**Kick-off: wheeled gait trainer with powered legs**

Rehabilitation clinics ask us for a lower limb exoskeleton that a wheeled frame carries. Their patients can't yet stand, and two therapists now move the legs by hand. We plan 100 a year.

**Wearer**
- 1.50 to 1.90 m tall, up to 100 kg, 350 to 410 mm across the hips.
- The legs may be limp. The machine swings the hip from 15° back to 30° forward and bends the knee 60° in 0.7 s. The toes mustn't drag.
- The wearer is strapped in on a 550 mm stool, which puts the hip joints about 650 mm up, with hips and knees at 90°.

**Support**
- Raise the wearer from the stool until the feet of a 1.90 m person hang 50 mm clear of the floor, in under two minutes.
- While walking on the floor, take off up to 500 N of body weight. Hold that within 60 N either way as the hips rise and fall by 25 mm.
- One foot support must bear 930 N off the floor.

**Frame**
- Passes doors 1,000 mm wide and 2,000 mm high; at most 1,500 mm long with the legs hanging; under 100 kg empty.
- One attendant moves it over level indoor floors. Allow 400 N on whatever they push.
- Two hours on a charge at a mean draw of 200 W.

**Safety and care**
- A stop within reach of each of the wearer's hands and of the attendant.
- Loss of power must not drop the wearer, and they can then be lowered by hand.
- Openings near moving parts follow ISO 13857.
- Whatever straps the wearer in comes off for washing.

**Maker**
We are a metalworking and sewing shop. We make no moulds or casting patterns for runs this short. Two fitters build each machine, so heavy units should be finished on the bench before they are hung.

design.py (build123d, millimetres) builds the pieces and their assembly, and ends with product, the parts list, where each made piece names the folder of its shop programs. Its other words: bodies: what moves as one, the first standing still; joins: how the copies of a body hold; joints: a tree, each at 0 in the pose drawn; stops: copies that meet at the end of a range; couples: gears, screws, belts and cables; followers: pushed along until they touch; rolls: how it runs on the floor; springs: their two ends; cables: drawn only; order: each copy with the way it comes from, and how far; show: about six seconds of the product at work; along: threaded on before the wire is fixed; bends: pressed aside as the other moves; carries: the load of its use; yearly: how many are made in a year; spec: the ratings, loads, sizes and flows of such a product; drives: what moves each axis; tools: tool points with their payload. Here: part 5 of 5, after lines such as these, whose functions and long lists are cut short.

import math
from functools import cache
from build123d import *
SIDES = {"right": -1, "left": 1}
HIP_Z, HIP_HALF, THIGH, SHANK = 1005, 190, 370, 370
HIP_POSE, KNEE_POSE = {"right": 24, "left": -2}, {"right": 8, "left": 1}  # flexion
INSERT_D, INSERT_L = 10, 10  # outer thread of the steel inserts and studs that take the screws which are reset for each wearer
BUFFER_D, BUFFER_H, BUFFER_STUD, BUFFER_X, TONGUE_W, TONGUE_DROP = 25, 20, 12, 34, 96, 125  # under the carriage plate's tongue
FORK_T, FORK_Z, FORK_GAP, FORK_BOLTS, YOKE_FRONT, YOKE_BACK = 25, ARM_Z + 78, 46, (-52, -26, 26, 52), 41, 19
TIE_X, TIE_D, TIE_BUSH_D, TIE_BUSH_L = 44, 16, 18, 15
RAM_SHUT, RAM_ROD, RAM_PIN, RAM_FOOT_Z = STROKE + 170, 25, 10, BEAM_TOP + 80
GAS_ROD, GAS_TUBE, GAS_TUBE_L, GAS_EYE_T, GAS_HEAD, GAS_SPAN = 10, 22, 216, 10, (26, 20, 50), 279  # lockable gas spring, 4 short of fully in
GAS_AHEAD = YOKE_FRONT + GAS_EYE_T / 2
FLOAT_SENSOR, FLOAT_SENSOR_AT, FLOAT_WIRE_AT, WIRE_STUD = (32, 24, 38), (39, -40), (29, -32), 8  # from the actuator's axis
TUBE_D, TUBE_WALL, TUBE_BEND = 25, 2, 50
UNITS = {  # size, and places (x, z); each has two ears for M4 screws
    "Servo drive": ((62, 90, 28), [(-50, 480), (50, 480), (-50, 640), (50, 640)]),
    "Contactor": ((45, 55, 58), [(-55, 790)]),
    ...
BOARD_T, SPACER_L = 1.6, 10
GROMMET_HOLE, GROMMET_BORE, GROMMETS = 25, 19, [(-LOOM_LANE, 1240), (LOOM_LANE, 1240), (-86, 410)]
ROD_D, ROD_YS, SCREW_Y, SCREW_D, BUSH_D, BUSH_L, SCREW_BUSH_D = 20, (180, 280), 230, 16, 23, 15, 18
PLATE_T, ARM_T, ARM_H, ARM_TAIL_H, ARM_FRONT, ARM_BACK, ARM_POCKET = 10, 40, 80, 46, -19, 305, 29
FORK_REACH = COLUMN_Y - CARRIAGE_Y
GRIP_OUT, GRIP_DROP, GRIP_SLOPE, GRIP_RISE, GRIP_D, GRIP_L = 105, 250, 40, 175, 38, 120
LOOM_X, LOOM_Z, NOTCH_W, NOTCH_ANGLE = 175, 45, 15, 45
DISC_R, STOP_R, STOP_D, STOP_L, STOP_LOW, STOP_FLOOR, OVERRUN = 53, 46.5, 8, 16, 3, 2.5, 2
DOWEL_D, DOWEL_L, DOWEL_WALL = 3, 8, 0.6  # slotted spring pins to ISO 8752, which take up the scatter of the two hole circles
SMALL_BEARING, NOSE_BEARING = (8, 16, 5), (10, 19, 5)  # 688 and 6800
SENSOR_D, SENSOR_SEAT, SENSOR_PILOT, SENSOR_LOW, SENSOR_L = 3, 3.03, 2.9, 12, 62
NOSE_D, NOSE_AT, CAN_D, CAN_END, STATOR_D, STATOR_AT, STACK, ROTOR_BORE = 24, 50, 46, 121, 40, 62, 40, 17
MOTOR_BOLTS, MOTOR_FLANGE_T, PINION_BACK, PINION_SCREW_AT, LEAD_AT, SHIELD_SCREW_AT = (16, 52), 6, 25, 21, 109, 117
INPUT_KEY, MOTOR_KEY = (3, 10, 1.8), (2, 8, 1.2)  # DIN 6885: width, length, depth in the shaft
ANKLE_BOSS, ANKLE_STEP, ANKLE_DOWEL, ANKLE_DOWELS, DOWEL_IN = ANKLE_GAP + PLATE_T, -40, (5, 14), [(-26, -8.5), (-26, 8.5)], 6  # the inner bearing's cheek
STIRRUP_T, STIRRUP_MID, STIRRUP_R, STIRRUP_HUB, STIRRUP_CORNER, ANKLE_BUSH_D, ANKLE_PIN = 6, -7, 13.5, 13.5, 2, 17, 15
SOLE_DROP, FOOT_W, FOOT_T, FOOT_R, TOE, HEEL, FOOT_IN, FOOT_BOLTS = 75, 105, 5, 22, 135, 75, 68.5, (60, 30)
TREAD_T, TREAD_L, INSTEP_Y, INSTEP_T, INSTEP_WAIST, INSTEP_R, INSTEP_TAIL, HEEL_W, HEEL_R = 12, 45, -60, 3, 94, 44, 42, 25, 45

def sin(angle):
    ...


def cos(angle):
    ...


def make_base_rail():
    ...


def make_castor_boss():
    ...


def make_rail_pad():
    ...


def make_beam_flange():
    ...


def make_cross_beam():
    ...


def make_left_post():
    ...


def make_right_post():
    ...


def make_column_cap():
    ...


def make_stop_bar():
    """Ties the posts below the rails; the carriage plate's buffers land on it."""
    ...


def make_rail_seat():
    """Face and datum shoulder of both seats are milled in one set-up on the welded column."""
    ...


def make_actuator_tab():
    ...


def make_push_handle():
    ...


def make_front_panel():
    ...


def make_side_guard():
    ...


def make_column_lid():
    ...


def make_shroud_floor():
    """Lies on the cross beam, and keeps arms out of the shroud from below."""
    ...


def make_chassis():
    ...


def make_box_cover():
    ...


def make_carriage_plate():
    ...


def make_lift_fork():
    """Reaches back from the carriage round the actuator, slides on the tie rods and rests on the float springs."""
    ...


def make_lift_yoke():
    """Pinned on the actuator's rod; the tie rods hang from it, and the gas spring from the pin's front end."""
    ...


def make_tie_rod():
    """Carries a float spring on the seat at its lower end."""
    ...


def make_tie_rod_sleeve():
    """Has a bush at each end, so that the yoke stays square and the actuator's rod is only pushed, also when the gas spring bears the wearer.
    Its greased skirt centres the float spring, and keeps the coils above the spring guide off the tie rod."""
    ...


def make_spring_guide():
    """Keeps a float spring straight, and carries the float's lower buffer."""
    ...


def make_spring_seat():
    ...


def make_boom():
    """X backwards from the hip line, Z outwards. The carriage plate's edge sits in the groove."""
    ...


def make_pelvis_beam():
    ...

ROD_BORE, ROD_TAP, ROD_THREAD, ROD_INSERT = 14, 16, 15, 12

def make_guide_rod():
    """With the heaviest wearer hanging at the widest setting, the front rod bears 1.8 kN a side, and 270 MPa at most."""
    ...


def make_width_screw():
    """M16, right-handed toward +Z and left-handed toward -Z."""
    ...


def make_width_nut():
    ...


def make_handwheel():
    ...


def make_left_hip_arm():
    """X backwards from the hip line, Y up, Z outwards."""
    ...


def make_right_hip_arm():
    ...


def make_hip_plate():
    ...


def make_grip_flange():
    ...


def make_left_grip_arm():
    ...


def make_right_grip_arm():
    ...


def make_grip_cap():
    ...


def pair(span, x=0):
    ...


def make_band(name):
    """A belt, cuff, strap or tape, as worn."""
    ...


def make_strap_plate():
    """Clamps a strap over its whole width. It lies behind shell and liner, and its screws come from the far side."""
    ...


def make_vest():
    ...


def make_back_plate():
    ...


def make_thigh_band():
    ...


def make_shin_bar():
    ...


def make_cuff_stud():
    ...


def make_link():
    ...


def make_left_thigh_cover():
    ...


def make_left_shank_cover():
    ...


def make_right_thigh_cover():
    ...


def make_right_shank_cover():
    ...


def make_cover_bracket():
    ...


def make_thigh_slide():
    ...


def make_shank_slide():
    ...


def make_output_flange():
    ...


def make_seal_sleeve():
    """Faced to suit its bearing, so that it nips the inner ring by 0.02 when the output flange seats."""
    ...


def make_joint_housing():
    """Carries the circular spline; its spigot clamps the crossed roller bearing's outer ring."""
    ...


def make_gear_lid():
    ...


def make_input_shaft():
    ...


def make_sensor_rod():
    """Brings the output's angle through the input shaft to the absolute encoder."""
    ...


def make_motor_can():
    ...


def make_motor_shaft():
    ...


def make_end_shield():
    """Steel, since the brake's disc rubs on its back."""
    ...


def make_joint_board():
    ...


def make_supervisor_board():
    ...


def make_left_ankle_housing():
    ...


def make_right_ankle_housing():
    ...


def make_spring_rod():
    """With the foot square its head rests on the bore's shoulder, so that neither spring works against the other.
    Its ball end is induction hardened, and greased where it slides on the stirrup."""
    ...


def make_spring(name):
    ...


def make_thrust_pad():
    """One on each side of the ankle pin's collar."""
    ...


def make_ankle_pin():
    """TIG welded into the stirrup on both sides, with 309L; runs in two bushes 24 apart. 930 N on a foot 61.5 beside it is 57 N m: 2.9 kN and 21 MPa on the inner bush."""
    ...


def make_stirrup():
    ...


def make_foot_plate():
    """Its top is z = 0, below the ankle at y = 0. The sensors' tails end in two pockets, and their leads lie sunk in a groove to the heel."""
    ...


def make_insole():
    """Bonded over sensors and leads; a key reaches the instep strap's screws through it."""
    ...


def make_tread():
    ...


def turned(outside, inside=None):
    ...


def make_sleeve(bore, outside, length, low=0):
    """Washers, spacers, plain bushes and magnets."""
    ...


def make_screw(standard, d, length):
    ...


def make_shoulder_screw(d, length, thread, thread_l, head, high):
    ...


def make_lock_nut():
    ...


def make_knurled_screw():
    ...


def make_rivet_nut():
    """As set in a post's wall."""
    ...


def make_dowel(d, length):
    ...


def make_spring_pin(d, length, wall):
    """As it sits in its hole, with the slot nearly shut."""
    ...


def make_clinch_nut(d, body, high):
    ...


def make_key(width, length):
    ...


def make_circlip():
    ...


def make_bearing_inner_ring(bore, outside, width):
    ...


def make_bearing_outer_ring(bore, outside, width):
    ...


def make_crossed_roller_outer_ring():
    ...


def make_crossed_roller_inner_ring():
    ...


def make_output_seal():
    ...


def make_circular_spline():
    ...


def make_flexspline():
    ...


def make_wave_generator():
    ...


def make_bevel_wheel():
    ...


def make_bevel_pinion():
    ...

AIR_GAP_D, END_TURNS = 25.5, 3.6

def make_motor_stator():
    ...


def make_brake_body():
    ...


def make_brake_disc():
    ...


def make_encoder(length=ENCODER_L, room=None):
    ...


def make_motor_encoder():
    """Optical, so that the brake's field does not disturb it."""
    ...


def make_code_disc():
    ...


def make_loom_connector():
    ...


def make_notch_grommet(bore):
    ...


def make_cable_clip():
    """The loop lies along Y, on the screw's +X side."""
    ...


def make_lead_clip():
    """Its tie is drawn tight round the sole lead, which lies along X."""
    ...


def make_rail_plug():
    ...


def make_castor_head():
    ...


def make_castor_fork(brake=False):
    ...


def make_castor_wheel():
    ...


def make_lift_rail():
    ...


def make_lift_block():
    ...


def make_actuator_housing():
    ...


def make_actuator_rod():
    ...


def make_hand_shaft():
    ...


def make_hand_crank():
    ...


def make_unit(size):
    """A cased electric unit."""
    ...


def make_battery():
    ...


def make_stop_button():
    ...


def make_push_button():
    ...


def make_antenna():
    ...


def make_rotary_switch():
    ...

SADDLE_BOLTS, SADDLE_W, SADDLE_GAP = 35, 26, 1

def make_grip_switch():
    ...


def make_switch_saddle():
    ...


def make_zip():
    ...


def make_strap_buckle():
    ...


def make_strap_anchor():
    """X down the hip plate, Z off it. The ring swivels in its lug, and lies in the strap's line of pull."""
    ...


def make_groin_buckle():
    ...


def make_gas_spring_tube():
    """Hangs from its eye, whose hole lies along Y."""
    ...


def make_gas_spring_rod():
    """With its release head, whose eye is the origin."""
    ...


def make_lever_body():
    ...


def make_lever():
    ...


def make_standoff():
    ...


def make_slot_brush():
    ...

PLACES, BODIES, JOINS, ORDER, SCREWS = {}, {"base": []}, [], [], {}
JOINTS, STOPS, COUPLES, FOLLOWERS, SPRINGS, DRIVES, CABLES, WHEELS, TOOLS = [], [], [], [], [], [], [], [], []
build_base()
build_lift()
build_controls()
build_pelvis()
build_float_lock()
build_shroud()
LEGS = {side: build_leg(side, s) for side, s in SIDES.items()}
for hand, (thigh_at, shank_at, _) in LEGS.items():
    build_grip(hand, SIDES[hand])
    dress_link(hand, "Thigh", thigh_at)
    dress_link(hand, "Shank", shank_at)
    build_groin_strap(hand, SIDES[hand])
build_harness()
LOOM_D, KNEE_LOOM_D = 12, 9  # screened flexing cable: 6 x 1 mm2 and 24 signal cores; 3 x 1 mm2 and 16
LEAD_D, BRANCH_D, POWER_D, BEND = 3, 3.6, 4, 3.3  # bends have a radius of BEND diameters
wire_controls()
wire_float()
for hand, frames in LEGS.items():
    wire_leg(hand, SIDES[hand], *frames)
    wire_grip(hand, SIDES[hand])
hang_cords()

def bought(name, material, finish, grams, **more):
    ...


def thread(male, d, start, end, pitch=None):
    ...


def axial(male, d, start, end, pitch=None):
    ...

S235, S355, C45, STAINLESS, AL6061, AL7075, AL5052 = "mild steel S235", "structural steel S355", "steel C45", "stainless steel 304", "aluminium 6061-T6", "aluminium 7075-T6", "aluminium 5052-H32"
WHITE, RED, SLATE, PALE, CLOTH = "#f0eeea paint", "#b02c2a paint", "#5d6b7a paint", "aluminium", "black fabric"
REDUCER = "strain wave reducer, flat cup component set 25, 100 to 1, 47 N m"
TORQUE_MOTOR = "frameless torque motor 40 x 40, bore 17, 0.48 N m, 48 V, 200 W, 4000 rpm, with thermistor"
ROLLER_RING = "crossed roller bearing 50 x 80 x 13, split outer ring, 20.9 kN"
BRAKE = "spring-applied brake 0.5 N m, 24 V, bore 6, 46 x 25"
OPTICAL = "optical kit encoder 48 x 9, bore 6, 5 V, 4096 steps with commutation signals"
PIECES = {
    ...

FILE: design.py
    "Main switch": bought("rotary main switch 22 mm, 60 V, 25 A", "pa6", "black plastic", 60, threads=axial(True, 22, -0.5, -13, 1.5)),
    "Lift switch": bought("panel selector switch 22 mm, 3 positions, spring return, 2 NO, one-piece body", "pa6", "black plastic", 45, threads=axial(True, 22, -0.5, -13, 1.5)),
    "Brake release button": bought("push button 22 mm, momentary, flush, 2 NO, 24 V, 3 A, one-piece body", "pa6", "yellow plastic", 40, threads=axial(True, 22, -0.5, -13, 1.5)),
    "Charging socket": bought("GX16 panel socket with female contacts, 3 poles, 125 V, 7 A", "zinc alloy, nickel plated", "nickel", 12, threads=axial(True, 16, -0.5, -11.5, 1)),
    "Antenna": bought("panel antenna 2.4 GHz, puck 46 x 15, stud M16 x 1, with coaxial lead", "ABS", "black plastic", 35, threads=axial(True, 16, -0.5, -12, 1)),
    "Panel nut M22": bought("panel nut M22 x 1.5", "pa6", "grey plastic", 4, threads=axial(False, 22, 0, 6, 1.5)),
    "Panel nut M16": bought("panel nut M16 x 1", "brass, nickel plated", "nickel", 2, threads=axial(False, 16, 0, 3, 1)),
    "Servo drive": bought("servo drive 48 V, 10 A, 20 A peak, CANopen in and out, safe torque off", "aluminium", "black paint", 220),
    "Contactor": bought("DC contactor 60 V, 50 A, coil 24 V, with mirror contact", "pa6", "grey plastic", 250),
    "Braking resistor": bought("braking chopper with resistor 10 ohm, 100 W", "aluminium", "aluminium", 150),
    "Converter": bought("DC converter 48 V to 24 V, 10 A", "aluminium", "aluminium", 320),
    "Gait computer": bought("fanless computer 24 V, 10 W, with CAN and WLAN", "aluminium", "dark grey paint", 350),
    "Battery": bought("lithium-ion battery pack 48 V, 10 Ah, in an aluminium case with lugs, with protection, thermistor and 25 A fuse", "aluminium", "blue paint", 3200),
    "Release battery": bought("buffer battery 24 V, 0.8 Ah, 2 A, lithium-ion, with charger for a 24 V supply, in an aluminium case with lugs", "aluminium", "blue paint", 260),
    "Board spacer": bought("round spacer M3 x 10, bore 3.2, outside 6, aluminium", "aluminium", "aluminium", 0.55),
    "Width screw bush": bought("flanged plain bush 16 x 18 x 12, flange 24, plastic", "filled pa6 with solid lubricant", "dark grey plastic", 1.2),
    "Guide bush": bought("wrapped composite bush 20 x 23 x 15", "mild steel strip with sintered bronze and PTFE lining", "tin-plated steel", 11.4),
    "Tie rod bush": bought("wrapped composite bush 16 x 18 x 15", "mild steel strip with sintered bronze and PTFE lining", "tin-plated steel", 6),
    "Rod end insert": bought("thread reducing sleeve M16 to M8, 12 long, steel", "steel", "zinc steel", 13, threads=[*axial(False, 8, 0, ROD_INSERT), *axial(True, ROD_TAP, 0, ROD_INSERT)]),
    "Large washer": bought("large or penny washer M8, 30 x 1.5, zinc steel", "mild steel", "zinc steel", 7.7),
    "Handgrip": bought("rubber handgrip sleeve 38 x 120, for tube 25", "rubber", "#6e6a64 rubber", 70),
    "Grip stop switch": bought("handlebar stop button 24 V, 2 NC, for tube 25", "pa6", "#46586a plastic", 45, threads=[thread(False, 4, (SADDLE_GAP / 2, y, 0), (SADDLE_GAP / 2 + 11, y, 0)) for y, _ in pair(SADDLE_BOLTS)]),
    "Switch saddle": bought("saddle clamp for tube 25", "aluminium", SLATE, 15),
    "Knurled screw": bought("knurled screw M5 x 16, low head 20 x 4, with hexagon socket 3 and nylon patch", "stainless steel 303", "stainless steel", 12, threads=axial(True, 5, 0, -16)),
    "Vest zip": bought("open-end zip fastener no. 8, 165 long", "fabric", "#2c2c34 plastic", 8),
    "Strap buckle": bought("sprung cam buckle, a clip for 28 mm straps, with a bar to sew on, steel", "steel", "nickel", 28),
    "Sole sensor": bought("force-sensing resistor 25 mm, 1000 N, self-adhesive", "PET", "dark grey plastic", 0.5),
    "Crossed roller outer ring": bought(ROLLER_RING, "bearing steel", "ground steel", 157),
    "Crossed roller inner ring": bought(ROLLER_RING, "bearing steel", "ground steel", 113),
    "Output seal": bought("rotary shaft seal 60 x 68 x 4, type VC, nbr", "rubber NBR", "black rubber", 5),
    "Circular spline": bought(REDUCER, "cast iron", "grey steel", 118),
    "Flexspline": bought(REDUCER, "alloy steel", "bright steel", 40),
    "Wave generator": bought(REDUCER, "bearing steel", "bright steel", 85),
    "Bevel wheel": bought("stock bevel gear, module 1, 30 teeth, bore 10 with keyway, hardened", "alloy steel", "blackened steel", 18),
    "Bevel pinion": bought("stock bevel gear, module 1, 20 teeth, bore 8 with keyway, hardened", "alloy steel", "blackened steel", 17, threads=[thread(False, 4, (4, 0, PINION_SCREW_AT), (7.75, 0, PINION_SCREW_AT))]),
    "Input key": bought("parallel key DIN6885 A 3 x 3 x 10, steel C45", C45, "bright steel", 0.66),
    "Motor key": bought("parallel key DIN6885 A 2 x 2 x 8, steel C45", C45, "bright steel", 0.24),
    "Circlip": bought("shaft circlip DIN 471 10 x 1, groove 9.6 x 1.1", "spring steel", "blackened spring steel", 0.43),
    "Motor stator": bought(TORQUE_MOTOR, "laminated silicon steel and copper", "copper", 215),
    "Motor rotor": bought(TORQUE_MOTOR, "steel and neodymium", "nickel", 82),
    "Brake body": bought(BRAKE, S235, "zinc steel", 177),
    "Brake disc": bought(BRAKE, "steel hub, aluminium disc with linings", "black linings", 13),
    "Motor encoder": bought(OPTICAL, "aluminium", "black paint", 25),
    "Motor encoder disc": bought(OPTICAL, "aluminium", "aluminium", 1.2),
    "Output encoder": bought("on-axis magnetic encoder 48 x 8, 3.3 V, absolute 14 bit, SPI", "aluminium", "black paint", 25),
    **{f"{name} grommet": bought(f"slide-in cable grommet for a notch of {NOTCH_W}, bore {d}", "rubber", "black rubber", 1.5) for name, d in (("Loom", LOOM_D), ("Knee loom", KNEE_LOOM_D), ("Lead", LEAD_D))},
    "Cable clip": bought("P-clip 16 mm for M4, stainless", "stainless steel", "stainless steel", 6.5),
    "Lead clip": bought("self-adhesive cable tie mount 13 x 13, with its cable tie 2.5 wide", "pa6", "black plastic", 0.6),
    "Loom connector": bought("keyed hybrid connector block, 6 x 15 A and 24 signal poles", "pa6", "grey plastic", 22),
}


def copies(piece, shape):
    return [place * shape for place in PLACES[piece]]


GAIT = [((-10, 35, 8), (16, 8, -8)), ((14, 58, 0), (6, 5, -1)), ((28, 30, 0), (-4, 3, 7)), ((22, 4, 0), (-15, 6, 16))]  # hip, knee and ankle of the swinging and of the standing leg
WALK_HEIGHT, SITTING = 919, (10, 30, 50, 60)  # of the unladen hips: the springs then bear 435 to 540 N of the wearer; hips and knees on the way down to the stool


def sole_reach(hip, knee, ankle):
    """How far a leg's ankle lies ahead of the hip, and its treads below it."""
    pitch = hip - knee + ankle
    foot = (SOLE_DROP + FOOT_T + TREAD_T) * cos(pitch) + max(HEEL * sin(pitch), -TOE * sin(pitch))
    return THIGH * sin(hip) + SHANK * sin(hip - knee), THIGH * cos(hip) + SHANK * cos(hip - knee) + foot


def stance(legs, **more):
    """A move in which the float lets the lower foot stand on the floor."""
    angles = {f"{side} {name}": angle - drawn for side, pose in legs.items() for name, angle, drawn in zip(("hip", "knee", "ankle"), pose, (HIP_POSE[side], KNEE_POSE[side], 0))}
    return {**angles, "float": round(max(sole_reach(*pose)[1] for pose in legs.values()) + 0.6 - WALK_HEIGHT, 1), **more}


def walk():
    """The lift sets the wearer down, and each leg takes a step while the frame rolls over the standing foot. Then he stands square, and sits down with the float locked."""
    legs, rolled, square = dict(zip(SIDES, GAIT[-1])), 0, [(SITTING[0], SITTING[0], 0)] * 2
    show = [{"move": stance(legs, lift=WALK_HEIGHT - HIP_Z), "seconds": 1.5}]
    for swings, stands, phases in (("left", "right", GAIT), ("right", "left", [*GAIT[:2], square])):
        for phase in phases:
            for share in (1 / 3, 1 / 2, 1):
                ahead = sole_reach(*legs[stands])[0]
                legs = {side: [a + share * (b - a) for a, b in zip(legs[side], goal)] for side, goal in zip((swings, stands), phase)}
                rolled += ahead - sole_reach(*legs[stands])[0]
                show.append({"move": stance(legs, roll=round(rolled)), "seconds": 0.2, "steady": True})
    for bend in SITTING:
        pose = (bend, bend, 0)
        show.append({"move": stance(dict.fromkeys(SIDES, pose), float=0, lift=math.ceil(sole_reach(*pose)[1]) + 6 - HIP_Z), "seconds": 0.5, "steady": True})
    return show


if __name__ == "__main__":
    assembly = Compound(children=[
        *copies("Cross beam", make_cross_beam()),  # Cross beam
        *copies("Actuator tab", make_actuator_tab()),  # Actuator tab
        *copies("Beam flange", make_beam_flange()),  # Beam flange
        *copies("Right post", make_right_post()),  # Right post
        *copies("Rail seat", make_rail_seat()),  # Rail seat
        *copies("Left post", make_left_post()),  # Left post
        *copies("Column cap", make_column_cap()),  # Column cap
        *copies("Push handle", make_push_handle()),  # Push handle
        *copies("Stop bar", make_stop_bar()),  # Stop bar
        *copies("Rivet nut", make_rivet_nut()),  # Rivet nut
        *copies("Base rail", make_base_rail()),  # Base rail
        *copies("Rail pad", make_rail_pad()),  # Rail pad
        *copies("Castor boss", make_castor_boss()),  # Castor boss
        *copies("Rail plug", make_rail_plug()),  # Rail plug
        *copies("Front castor head", make_castor_head()),  # Front castor head
        *copies("Front castor fork", make_castor_fork()),  # Front castor fork
        *copies("Front castor wheel", make_castor_wheel()),  # Front castor wheel
        *copies("Rear castor head", make_castor_head()),  # Rear castor head
        *copies("Rear castor fork", make_castor_fork(brake=True)),  # Rear castor fork
        *copies("Rear castor wheel", make_castor_wheel()),  # Rear castor wheel
        *copies("Lift rail", make_lift_rail()),  # Lift rail
        *copies("Lift block", make_lift_block()),  # Lift block
        *copies("Lift buffer", turned([(6, -BUFFER_STUD), (6, 0), (BUFFER_D, 0), (BUFFER_D, BUFFER_H - 2), (BUFFER_D - 4, BUFFER_H)])),  # Lift buffer
        *copies("Lift actuator housing", make_actuator_housing()),  # Lift actuator housing
        *copies("Lift actuator rod", make_actuator_rod()),  # Lift actuator rod
        *copies("Lift actuator hand shaft", make_hand_shaft()),  # Lift actuator hand shaft
        *copies("Hand crank", make_hand_crank()),  # Hand crank
        *copies("Lower actuator pin", make_shoulder_screw(RAM_PIN, 30, 8, 13, 16, 7)),  # Lower actuator pin
        *copies("Lock nut", make_lock_nut()),  # Lock nut
        *copies("Carriage plate", make_carriage_plate()),  # Carriage plate
        *copies("Lift fork", make_lift_fork()),  # Lift fork
        *copies("Tie rod bush", make_sleeve(TIE_D + 0.03, TIE_BUSH_D, TIE_BUSH_L)),  # Tie rod bush
        *copies("Lift yoke", make_lift_yoke()),  # Lift yoke
        *copies("Tie rod", make_tie_rod()),  # Tie rod
        *copies("Float spring", make_spring("Float spring")),  # Float spring
        *copies("Tie rod sleeve", make_tie_rod_sleeve()),  # Tie rod sleeve
        *copies("Spring guide", make_spring_guide()),  # Spring guide
        *copies("Spring seat", make_spring_seat()),  # Spring seat
        *copies("Float buffer", make_sleeve(TIE_D, BUFFER_D, BUFFER_H)),  # Float buffer
        *copies("Float sensor", make_unit(FLOAT_SENSOR)),  # Float sensor
        *copies("Sensor wire stud", turned([(7, -WIRE_STUD), (7, 0), (4, 0), (4, WIRE_STUD)])),  # Sensor wire stud
        *copies("Lockable gas spring tube", make_gas_spring_tube()),  # Lockable gas spring tube
        *copies("Lockable gas spring rod", make_gas_spring_rod()),  # Lockable gas spring rod
        *copies("Gas spring spacer", make_sleeve(10.5, 25, FORK_REACH - GAS_AHEAD - GAS_HEAD[1] / 2)),  # Gas spring spacer
        *copies("Float lock body", make_lever_body()),  # Float lock body
        *copies("Float lock lever", make_lever()),  # Float lock lever
        *copies("Upper actuator pin", make_shoulder_screw(RAM_PIN, YOKE_BACK + YOKE_FRONT + GAS_EYE_T, 8, 13, 16, 7)),  # Upper actuator pin
        *copies("Cable clip", make_cable_clip()),  # Cable clip
        *copies("Front panel", make_front_panel()),  # Front panel
        *copies("Panel standoff", make_standoff()),  # Panel standoff
        *copies("Slot brush", make_slot_brush()),  # Slot brush
        *copies("Side guard", make_side_guard()),  # Side guard
        *copies("Column lid", make_column_lid()),  # Column lid
        *copies("Shroud floor", make_shroud_floor()),  # Shroud floor
        *copies("Chassis", make_chassis()),  # Chassis
        *copies("Clinch nut M4", make_clinch_nut(4, 7.9, 2)),  # Clinch nut M4
        *copies("Clinch nut M3", make_clinch_nut(3, 6.3, 1.5)),  # Clinch nut M3
        *copies("Grommet", turned([(GROMMET_HOLE - 1, -4), (GROMMET_HOLE + 2, -2), (GROMMET_HOLE, -2), (GROMMET_HOLE, 0), (31, 0), (31, 2)], [(GROMMET_BORE, -4), (GROMMET_BORE, 2)])),  # Grommet
        *copies("Emergency stop button", make_stop_button()),  # Emergency stop button
        *copies("Panel nut M22", make_sleeve(22, 29, 6)),  # Panel nut M22
        *copies("Brake release button", make_push_button()),  # Brake release button
        *copies("Lift switch", make_rotary_switch()),  # Lift switch
        *copies("Main switch", make_rotary_switch()),  # Main switch
        *copies("Antenna", make_antenna()),  # Antenna
        *copies("Panel nut M16", make_sleeve(16, 20, 3)),  # Panel nut M16
        *copies("Charging socket", turned([(12, -20), (12, -11.5), (16, -11.5), (16, 0), (19, 0), (19, 2.5)])),  # Charging socket
        *copies("Servo drive", make_unit(UNITS["Servo drive"][0])),  # Servo drive
        *copies("Contactor", make_unit(UNITS["Contactor"][0])),  # Contactor
        *copies("Braking resistor", make_unit(UNITS["Braking resistor"][0])),  # Braking resistor
        *copies("Converter", make_unit(UNITS["Converter"][0])),  # Converter
        *copies("Gait computer", make_unit(UNITS["Gait computer"][0])),  # Gait computer
        *copies("Release battery", make_unit(UNITS["Release battery"][0])),  # Release battery
        *copies("Board spacer", make_sleeve(3.2, 6, SPACER_L)),  # Board spacer
        *copies("Supervisor board", make_supervisor_board()),  # Supervisor board
        *copies("Loom connector", make_loom_connector()),  # Loom connector
        *copies("Battery", make_battery()),  # Battery
        *copies("Control box cover", make_box_cover()),  # Control box cover
        *copies("Boom", make_boom()),  # Boom
        *copies("Width screw bush", turned([(SCREW_BUSH_D, -11), (SCREW_BUSH_D, 0), (24, 0), (24, 1)], [(SCREW_D + 0.06, -11), (SCREW_D + 0.06, 0.5), (SCREW_D + 1, 1)])),  # Width screw bush
        *copies("Pelvis beam", make_pelvis_beam()),  # Pelvis beam
        *copies("Width screw", make_width_screw()),  # Width screw
        *copies("Guide rod", make_guide_rod()),  # Guide rod
        *copies("Right hip arm", make_right_hip_arm()),  # Right hip arm
        *copies("Left hip arm", make_left_hip_arm()),  # Left hip arm
        *copies("Guide bush", make_sleeve(ROD_D + 0.05, BUSH_D, BUSH_L)),  # Guide bush
        *copies("Right width nut", make_width_nut()),  # Right width nut
        *copies("Rod end insert", make_sleeve(8, ROD_TAP, ROD_INSERT)),  # Rod end insert
        *copies("Large washer", make_sleeve(8.4, 30, 1.5)),  # Large washer
        *copies("Left width nut", make_width_nut()),  # Left width nut
        *copies("Handwheel", make_handwheel()),  # Handwheel
        *copies("Link", make_link()),  # Link
        *copies("Stop pin", make_dowel(STOP_D, STOP_L)),  # Stop pin
        *copies("Crossed roller outer ring", make_crossed_roller_outer_ring()),  # Crossed roller outer ring
        *copies("Crossed roller inner ring", make_crossed_roller_inner_ring()),  # Crossed roller inner ring
        *copies("Output flange", make_output_flange()),  # Output flange
        *copies("Output seal", make_output_seal()),  # Output seal
        *copies("Seal sleeve", make_seal_sleeve()),  # Seal sleeve
        *copies("Sensor rod", make_sensor_rod()),  # Sensor rod
        *copies("Joint housing", make_joint_housing()),  # Joint housing
        *copies("Flexspline dowel", make_spring_pin(DOWEL_D, DOWEL_L, DOWEL_WALL)),  # Flexspline dowel
        *copies("Flexspline", make_flexspline()),  # Flexspline
        *copies("Circular spline", make_circular_spline()),  # Circular spline
        *copies("Input shaft", make_input_shaft()),  # Input shaft
        *copies("Input key", make_key(*INPUT_KEY[:2])),  # Input key
        *copies("Wave generator", make_wave_generator()),  # Wave generator
        *copies("Bevel wheel", make_bevel_wheel()),  # Bevel wheel
        *copies("Circlip", make_circlip()),  # Circlip
        *copies("Bearing 688 outer ring", make_bearing_outer_ring(*SMALL_BEARING)),  # Bearing 688 outer ring
        *copies("Bearing 688 inner ring", make_bearing_inner_ring(*SMALL_BEARING)),  # Bearing 688 inner ring
        *copies("Gear lid", make_gear_lid()),  # Gear lid
        *copies("Output encoder magnet", make_sleeve(SENSOR_D + 0.1, 6, 4)),  # Output encoder magnet
        *copies("Output encoder", make_encoder()),  # Output encoder
        *copies("Cover bracket", make_cover_bracket()),  # Cover bracket
        *copies("Motor can", make_motor_can()),  # Motor can
        *copies("Motor stator", make_motor_stator()),  # Motor stator
        *copies("Motor shaft", make_motor_shaft()),  # Motor shaft
        *copies("Motor rotor", make_sleeve(ROTOR_BORE, AIR_GAP_D - 0.8, STACK + 4, -2)),  # Motor rotor
        *copies("Bearing 6800 outer ring", make_bearing_outer_ring(*NOSE_BEARING)),  # Bearing 6800 outer ring
        *copies("Bearing 6800 inner ring", make_bearing_inner_ring(*NOSE_BEARING)),  # Bearing 6800 inner ring
        *copies("End shield", make_end_shield()),  # End shield
        *copies("Motor key", make_key(*MOTOR_KEY[:2])),  # Motor key
        *copies("Brake disc", make_brake_disc()),  # Brake disc
        *copies("Brake body", make_brake_body()),  # Brake body
        *copies("Motor encoder disc", make_code_disc()),  # Motor encoder disc
        *copies("Motor encoder", make_motor_encoder()),  # Motor encoder
        *copies("Bevel pinion", make_bevel_pinion()),  # Bevel pinion
        *copies("Joint board", make_joint_board()),  # Joint board
        *copies("Hip plate", make_hip_plate()),  # Hip plate
        *copies("Clamp insert", make_sleeve(6, INSERT_D, INSERT_L)),  # Clamp insert
        *copies("Cuff stud", make_cuff_stud()),  # Cuff stud
        *copies("Thigh slide", make_thigh_slide()),  # Thigh slide
        *copies("Shank slide", make_shank_slide()),  # Shank slide

        *copies("Thrust pad", make_thrust_pad()),  # Thrust pad
        *copies("Right ankle housing", make_right_ankle_housing()),  # Right ankle housing
        *copies("Stirrup", make_stirrup()),  # Stirrup
        *copies("Ankle bush", make_sleeve(ANKLE_PIN + 0.03, ANKLE_BUSH_D, PLATE_T)),  # Ankle bush
        *copies("Ankle dowel", make_dowel(*ANKLE_DOWEL)),  # Ankle dowel
        *copies("Foot plate", make_foot_plate()),  # Foot plate
        *copies("Tread", make_tread()),  # Tread
        *copies("Insole", make_insole()),  # Insole
        *copies("Sole sensor", make_sleeve(0, 25, 0.6)),  # Sole sensor
        *copies("Instep strap", make_band("Instep strap")),  # Instep strap
        *copies("Strap plate", make_strap_plate()),  # Strap plate
        *copies("Instep tape", make_band("Instep tape")),  # Instep tape
        *copies("Heel strap", make_band("Heel strap")),  # Heel strap
        *copies("Ankle pin", make_ankle_pin()),  # Ankle pin
        *copies("Spring rod", make_spring_rod()),  # Spring rod
        *copies("Toe spring", make_spring("Toe spring")),  # Toe spring
        *copies("Heel spring", make_spring("Heel spring")),  # Heel spring
        *copies("Lead clip", make_lead_clip()),  # Lead clip
        *copies("Loom grommet", make_notch_grommet(LOOM_D)),  # Loom grommet
        *copies("Knee loom grommet", make_notch_grommet(KNEE_LOOM_D)),  # Knee loom grommet
        *copies("Right thigh cover", make_right_thigh_cover()),  # Right thigh cover
        *copies("Lead grommet", make_notch_grommet(LEAD_D)),  # Lead grommet
        *copies("Right shank cover", make_right_shank_cover()),  # Right shank cover
        *copies("Left ankle housing", make_left_ankle_housing()),  # Left ankle housing
        *copies("Left thigh cover", make_left_thigh_cover()),  # Left thigh cover
        *copies("Left shank cover", make_left_shank_cover()),  # Left shank cover
        *copies("Grip flange", make_grip_flange()),  # Grip flange
        *copies("Right grip arm", make_right_grip_arm()),  # Right grip arm
        *copies("Handgrip", make_sleeve(0.97 * TUBE_D, GRIP_D, GRIP_L)),  # Handgrip
        *copies("Grip cap", make_grip_cap()),  # Grip cap
        *copies("Grip stop switch", make_grip_switch()),  # Grip stop switch
        *copies("Switch saddle", make_switch_saddle()),  # Switch saddle
        *copies("Thigh band", make_thigh_band()),  # Thigh band
        *copies("Thigh cuff", make_band("Thigh cuff")),  # Thigh cuff
        *copies("Thigh cuff liner", make_band("Thigh cuff liner")),  # Thigh cuff liner
        *copies("Thigh cuff strap", make_band("Thigh cuff strap")),  # Thigh cuff strap
        *copies("Thigh cuff tape", make_band("Thigh cuff tape")),  # Thigh cuff tape
        *copies("Knurled screw", make_knurled_screw()),  # Knurled screw
        *copies("Shin bar", make_shin_bar()),  # Shin bar
        *copies("Shank cuff", make_band("Shank cuff")),  # Shank cuff
        *copies("Shank cuff liner", make_band("Shank cuff liner")),  # Shank cuff liner
        *copies("Shank cuff strap", make_band("Shank cuff strap")),  # Shank cuff strap
        *copies("Shank cuff tape", make_band("Shank cuff tape")),  # Shank cuff tape
        *copies("Left grip arm", make_left_grip_arm()),  # Left grip arm
        *copies("Strap anchor", make_strap_anchor()),  # Strap anchor
        *copies("Groin buckle", make_groin_buckle()),  # Groin buckle
        *copies("Groin strap", make_band("Groin strap")),  # Groin strap
        *copies("Groin pad", make_band("Groin pad")),  # Groin pad
        *copies("Back plate", make_back_plate()),  # Back plate
        *copies("Hip belt", make_band("Hip belt")),  # Hip belt
        *copies("Hip belt liner", make_band("Hip belt liner")),  # Hip belt liner
        *copies("Hip belt strap", make_band("Hip belt strap")),  # Hip belt strap
        *copies("Hip belt tape", make_band("Hip belt tape")),  # Hip belt tape
        *copies("Waist belt", make_band("Waist belt")),  # Waist belt
        *copies("Waist belt liner", make_band("Waist belt liner")),  # Waist belt liner
        *copies("Waist belt strap", make_band("Waist belt strap")),  # Waist belt strap
        *copies("Waist belt tape", make_band("Waist belt tape")),  # Waist belt tape
        *copies("Vest", make_vest()),  # Vest
        *copies("Vest zip", make_zip()),  # Vest zip
        *copies("Strap buckle", make_strap_buckle()),  # Strap buckle
        *copies("Vest strap", make_band("Vest strap")),  # Vest strap
        *copies("Countersunk screw M3x8, thread lock", make_screw("ISO10642", 3, 8)),  # Countersunk screw M3x8, thread lock
        *copies("Countersunk screw M4x10, thread lock", make_screw("ISO10642", 4, 10)),  # Countersunk screw M4x10, thread lock
        *copies("Countersunk screw M4x12, thread lock", make_screw("ISO10642", 4, 12)),  # Countersunk screw M4x12, thread lock
        *copies("Set screw M4x4, thread lock", make_screw("ISO4026", 4, 4)),  # Set screw M4x4, thread lock
        *copies("Set screw M6x10, thread lock", make_screw("ISO4026", 6, 10)),  # Set screw M6x10, thread lock
        *copies("Set screw M12x12, nylon patch", make_screw("ISO4026", 12, 12)),  # Set screw M12x12, nylon patch
        *copies("Cap screw M3x10, thread lock", make_screw("ISO4762", 3, 10)),  # Cap screw M3x10, thread lock
        *copies("Cap screw M3x12, thread lock", make_screw("ISO4762", 3, 12)),  # Cap screw M3x12, thread lock
        *copies("Cap screw M3x16, thread lock", make_screw("ISO4762", 3, 16)),  # Cap screw M3x16, thread lock
        *copies("Cap screw M3x35, thread lock", make_screw("ISO4762", 3, 35)),  # Cap screw M3x35, thread lock
        *copies("Cap screw M4x10, thread lock", make_screw("ISO4762", 4, 10)),  # Cap screw M4x10, thread lock
        *copies("Cap screw M4x12, thread lock", make_screw("ISO4762", 4, 12)),  # Cap screw M4x12, thread lock
        *copies("Cap screw M4x16, thread lock", make_screw("ISO4762", 4, 16)),  # Cap screw M4x16, thread lock
        *copies("Cap screw M4x25, thread lock", make_screw("ISO4762", 4, 25)),  # Cap screw M4x25, thread lock
        *copies("Cap screw M5x16, thread lock", make_screw("ISO4762", 5, 16)),  # Cap screw M5x16, thread lock
        *copies("Cap screw M6x16, thread lock", make_screw("ISO4762", 6, 16)),  # Cap screw M6x16, thread lock
        *copies("Cap screw M4x20, thread lock", make_screw("ISO4762", 4, 20)),  # Cap screw M4x20, thread lock
        *copies("Cap screw M5x25, thread lock", make_screw("ISO4762", 5, 25)),  # Cap screw M5x25, thread lock
        *copies("Cap screw M10x45, thread lock", make_screw("ISO4762", 10, 45)),  # Cap screw M10x45, thread lock
        *copies("Cap screw M8x25, thread lock", make_screw("ISO4762", 8, 25)),  # Cap screw M8x25, thread lock
        *copies("Cap screw M8x40, thread lock", make_screw("ISO4762", 8, 40)),  # Cap screw M8x40, thread lock
        *copies("Cap screw M10x16, thread lock", make_screw("ISO4762", 10, 16)),  # Cap screw M10x16, thread lock
        *copies("Button screw M4x6, thread lock", make_screw("ISO7380", 4, 6)),  # Button screw M4x6, thread lock
        *copies("Button screw M4x8, thread lock", make_screw("ISO7380", 4, 8)),  # Button screw M4x8, thread lock
        *copies("Button screw M4x10, thread lock", make_screw("ISO7380", 4, 10)),  # Button screw M4x10, thread lock
        *copies("Button screw M4x12, thread lock", make_screw("ISO7380", 4, 12)),  # Button screw M4x12, thread lock
        *copies("Button screw M4x14, thread lock", make_screw("ISO7380", 4, 14)),  # Button screw M4x14, thread lock
        *copies("Button screw M6x16, nylon patch", make_screw("ISO7380", 6, 16)),  # Button screw M6x16, nylon patch
        *copies("Button screw M6x20, thread lock", make_screw("ISO7380", 6, 20)),  # Button screw M6x20, thread lock
        *copies("Button screw M8x12, thread lock", make_screw("ISO7380", 8, 12)),  # Button screw M8x12, thread lock
        *copies("Button screw M8x14, thread lock", make_screw("ISO7380", 8, 14)),  # Button screw M8x14, thread lock
        *copies("Button screw M8x20, thread lock", make_screw("ISO7380", 8, 20)),  # Button screw M8x20, thread lock
    ])

product = {
    "name": "Lower limb rehabilitation exoskeleton on a wheeled frame",
    "yearly": 100,
    "pieces": PIECES,
    "bodies": BODIES,
    "joins": JOINS,
    "joints": JOINTS,
    "stops": STOPS,
    "couples": COUPLES,
    "followers": FOLLOWERS,
    "springs": SPRINGS,
    "bends": [[f"Slot brush-{k}", f"Boom-{k}"] for k in (1, 2)],
    "rolls": {"along": [0, -1, 0], "wheels": WHEELS},
    "drives": DRIVES,
    "tools": TOOLS,
    # 48 V, 25 A: battery (fuse inside), main switch, contactor, four servo drives and the braking chopper, on 2.5 mm2 at least. The charging socket goes to the pack's charge port.
    # 24 V, 10 A: converter, fed from the main switch; to the supervisor board, and from there to the gait computer. 5 V, 1 A: supervisor board.
    # Each motor (5.5 A, 11 A peak) and its encoder: its servo drive (10 A, 20 A peak), by the leg loom, the knee loom and its lead from the loom connector.
    # Each brake (24 V, 0.3 A): an output of the supervisor board, by the same looms. Contactor coil and lift actuator (24 V, 4 A): supervisor board.
    # Output encoders, thermistors and sole sensors: the joint board of their link, which has 5 V and CAN from the loom.
    # The actuator's potentiometer (lift height) and the float sensor (weight relief), 3.3 V: two analogue inputs of the supervisor board. Both are absolute, so lift switch and crank lose no count.
    # On that board each lead has a plug of its own series or number of poles, the three stop leads too.
    # One joint board serves all four links, so its sole socket stays empty in the thighs. The supervisor board's lamp is for service, with the cover off.
    # The stop button and both grip switches lie in series in two channels, each by a four-core lead to its own plug. One channel feeds the contactor's coil, the brakes and the lift's direction relays;
    # the other the drives' safe torque off and a third relay, which breaks the lift's supply. The supervisor reads both channels, that supply and the contactor's mirror contact before each start.
    # Lift switch (24 V, 20 mA): works the direction relays without the computers. Brake release button (24 V, 1.2 A): opens all four brakes while it is held, also in a stop. Each has its lead to the supervisor board.
    # Release battery (24 V, 0.8 Ah): charged from the supervisor board's 24 V, it feeds the brake release button, and nothing else, when power fails.
    "cables": CABLES,
    "order": ORDER,  # the cables are plugged in, and laid in their clips and grommets, before each clip and cover is shut
    "show": walk(),
    "carries": [{"on": ["Groin strap-1", "Groin strap-2"], "newtons": 1000}],  # a wearer of 100 kg
    "spec": {"grams": 81000, "volts": 48, "watts": 200, "run_hours": 2,
             "loads": [{"on": "Foot plate-2", "newtons": 930, "way": [0, 0, -1]}]},  # nearly all of the heaviest wearer on one foot, off the floor: 170 MPa in the stirrup
}
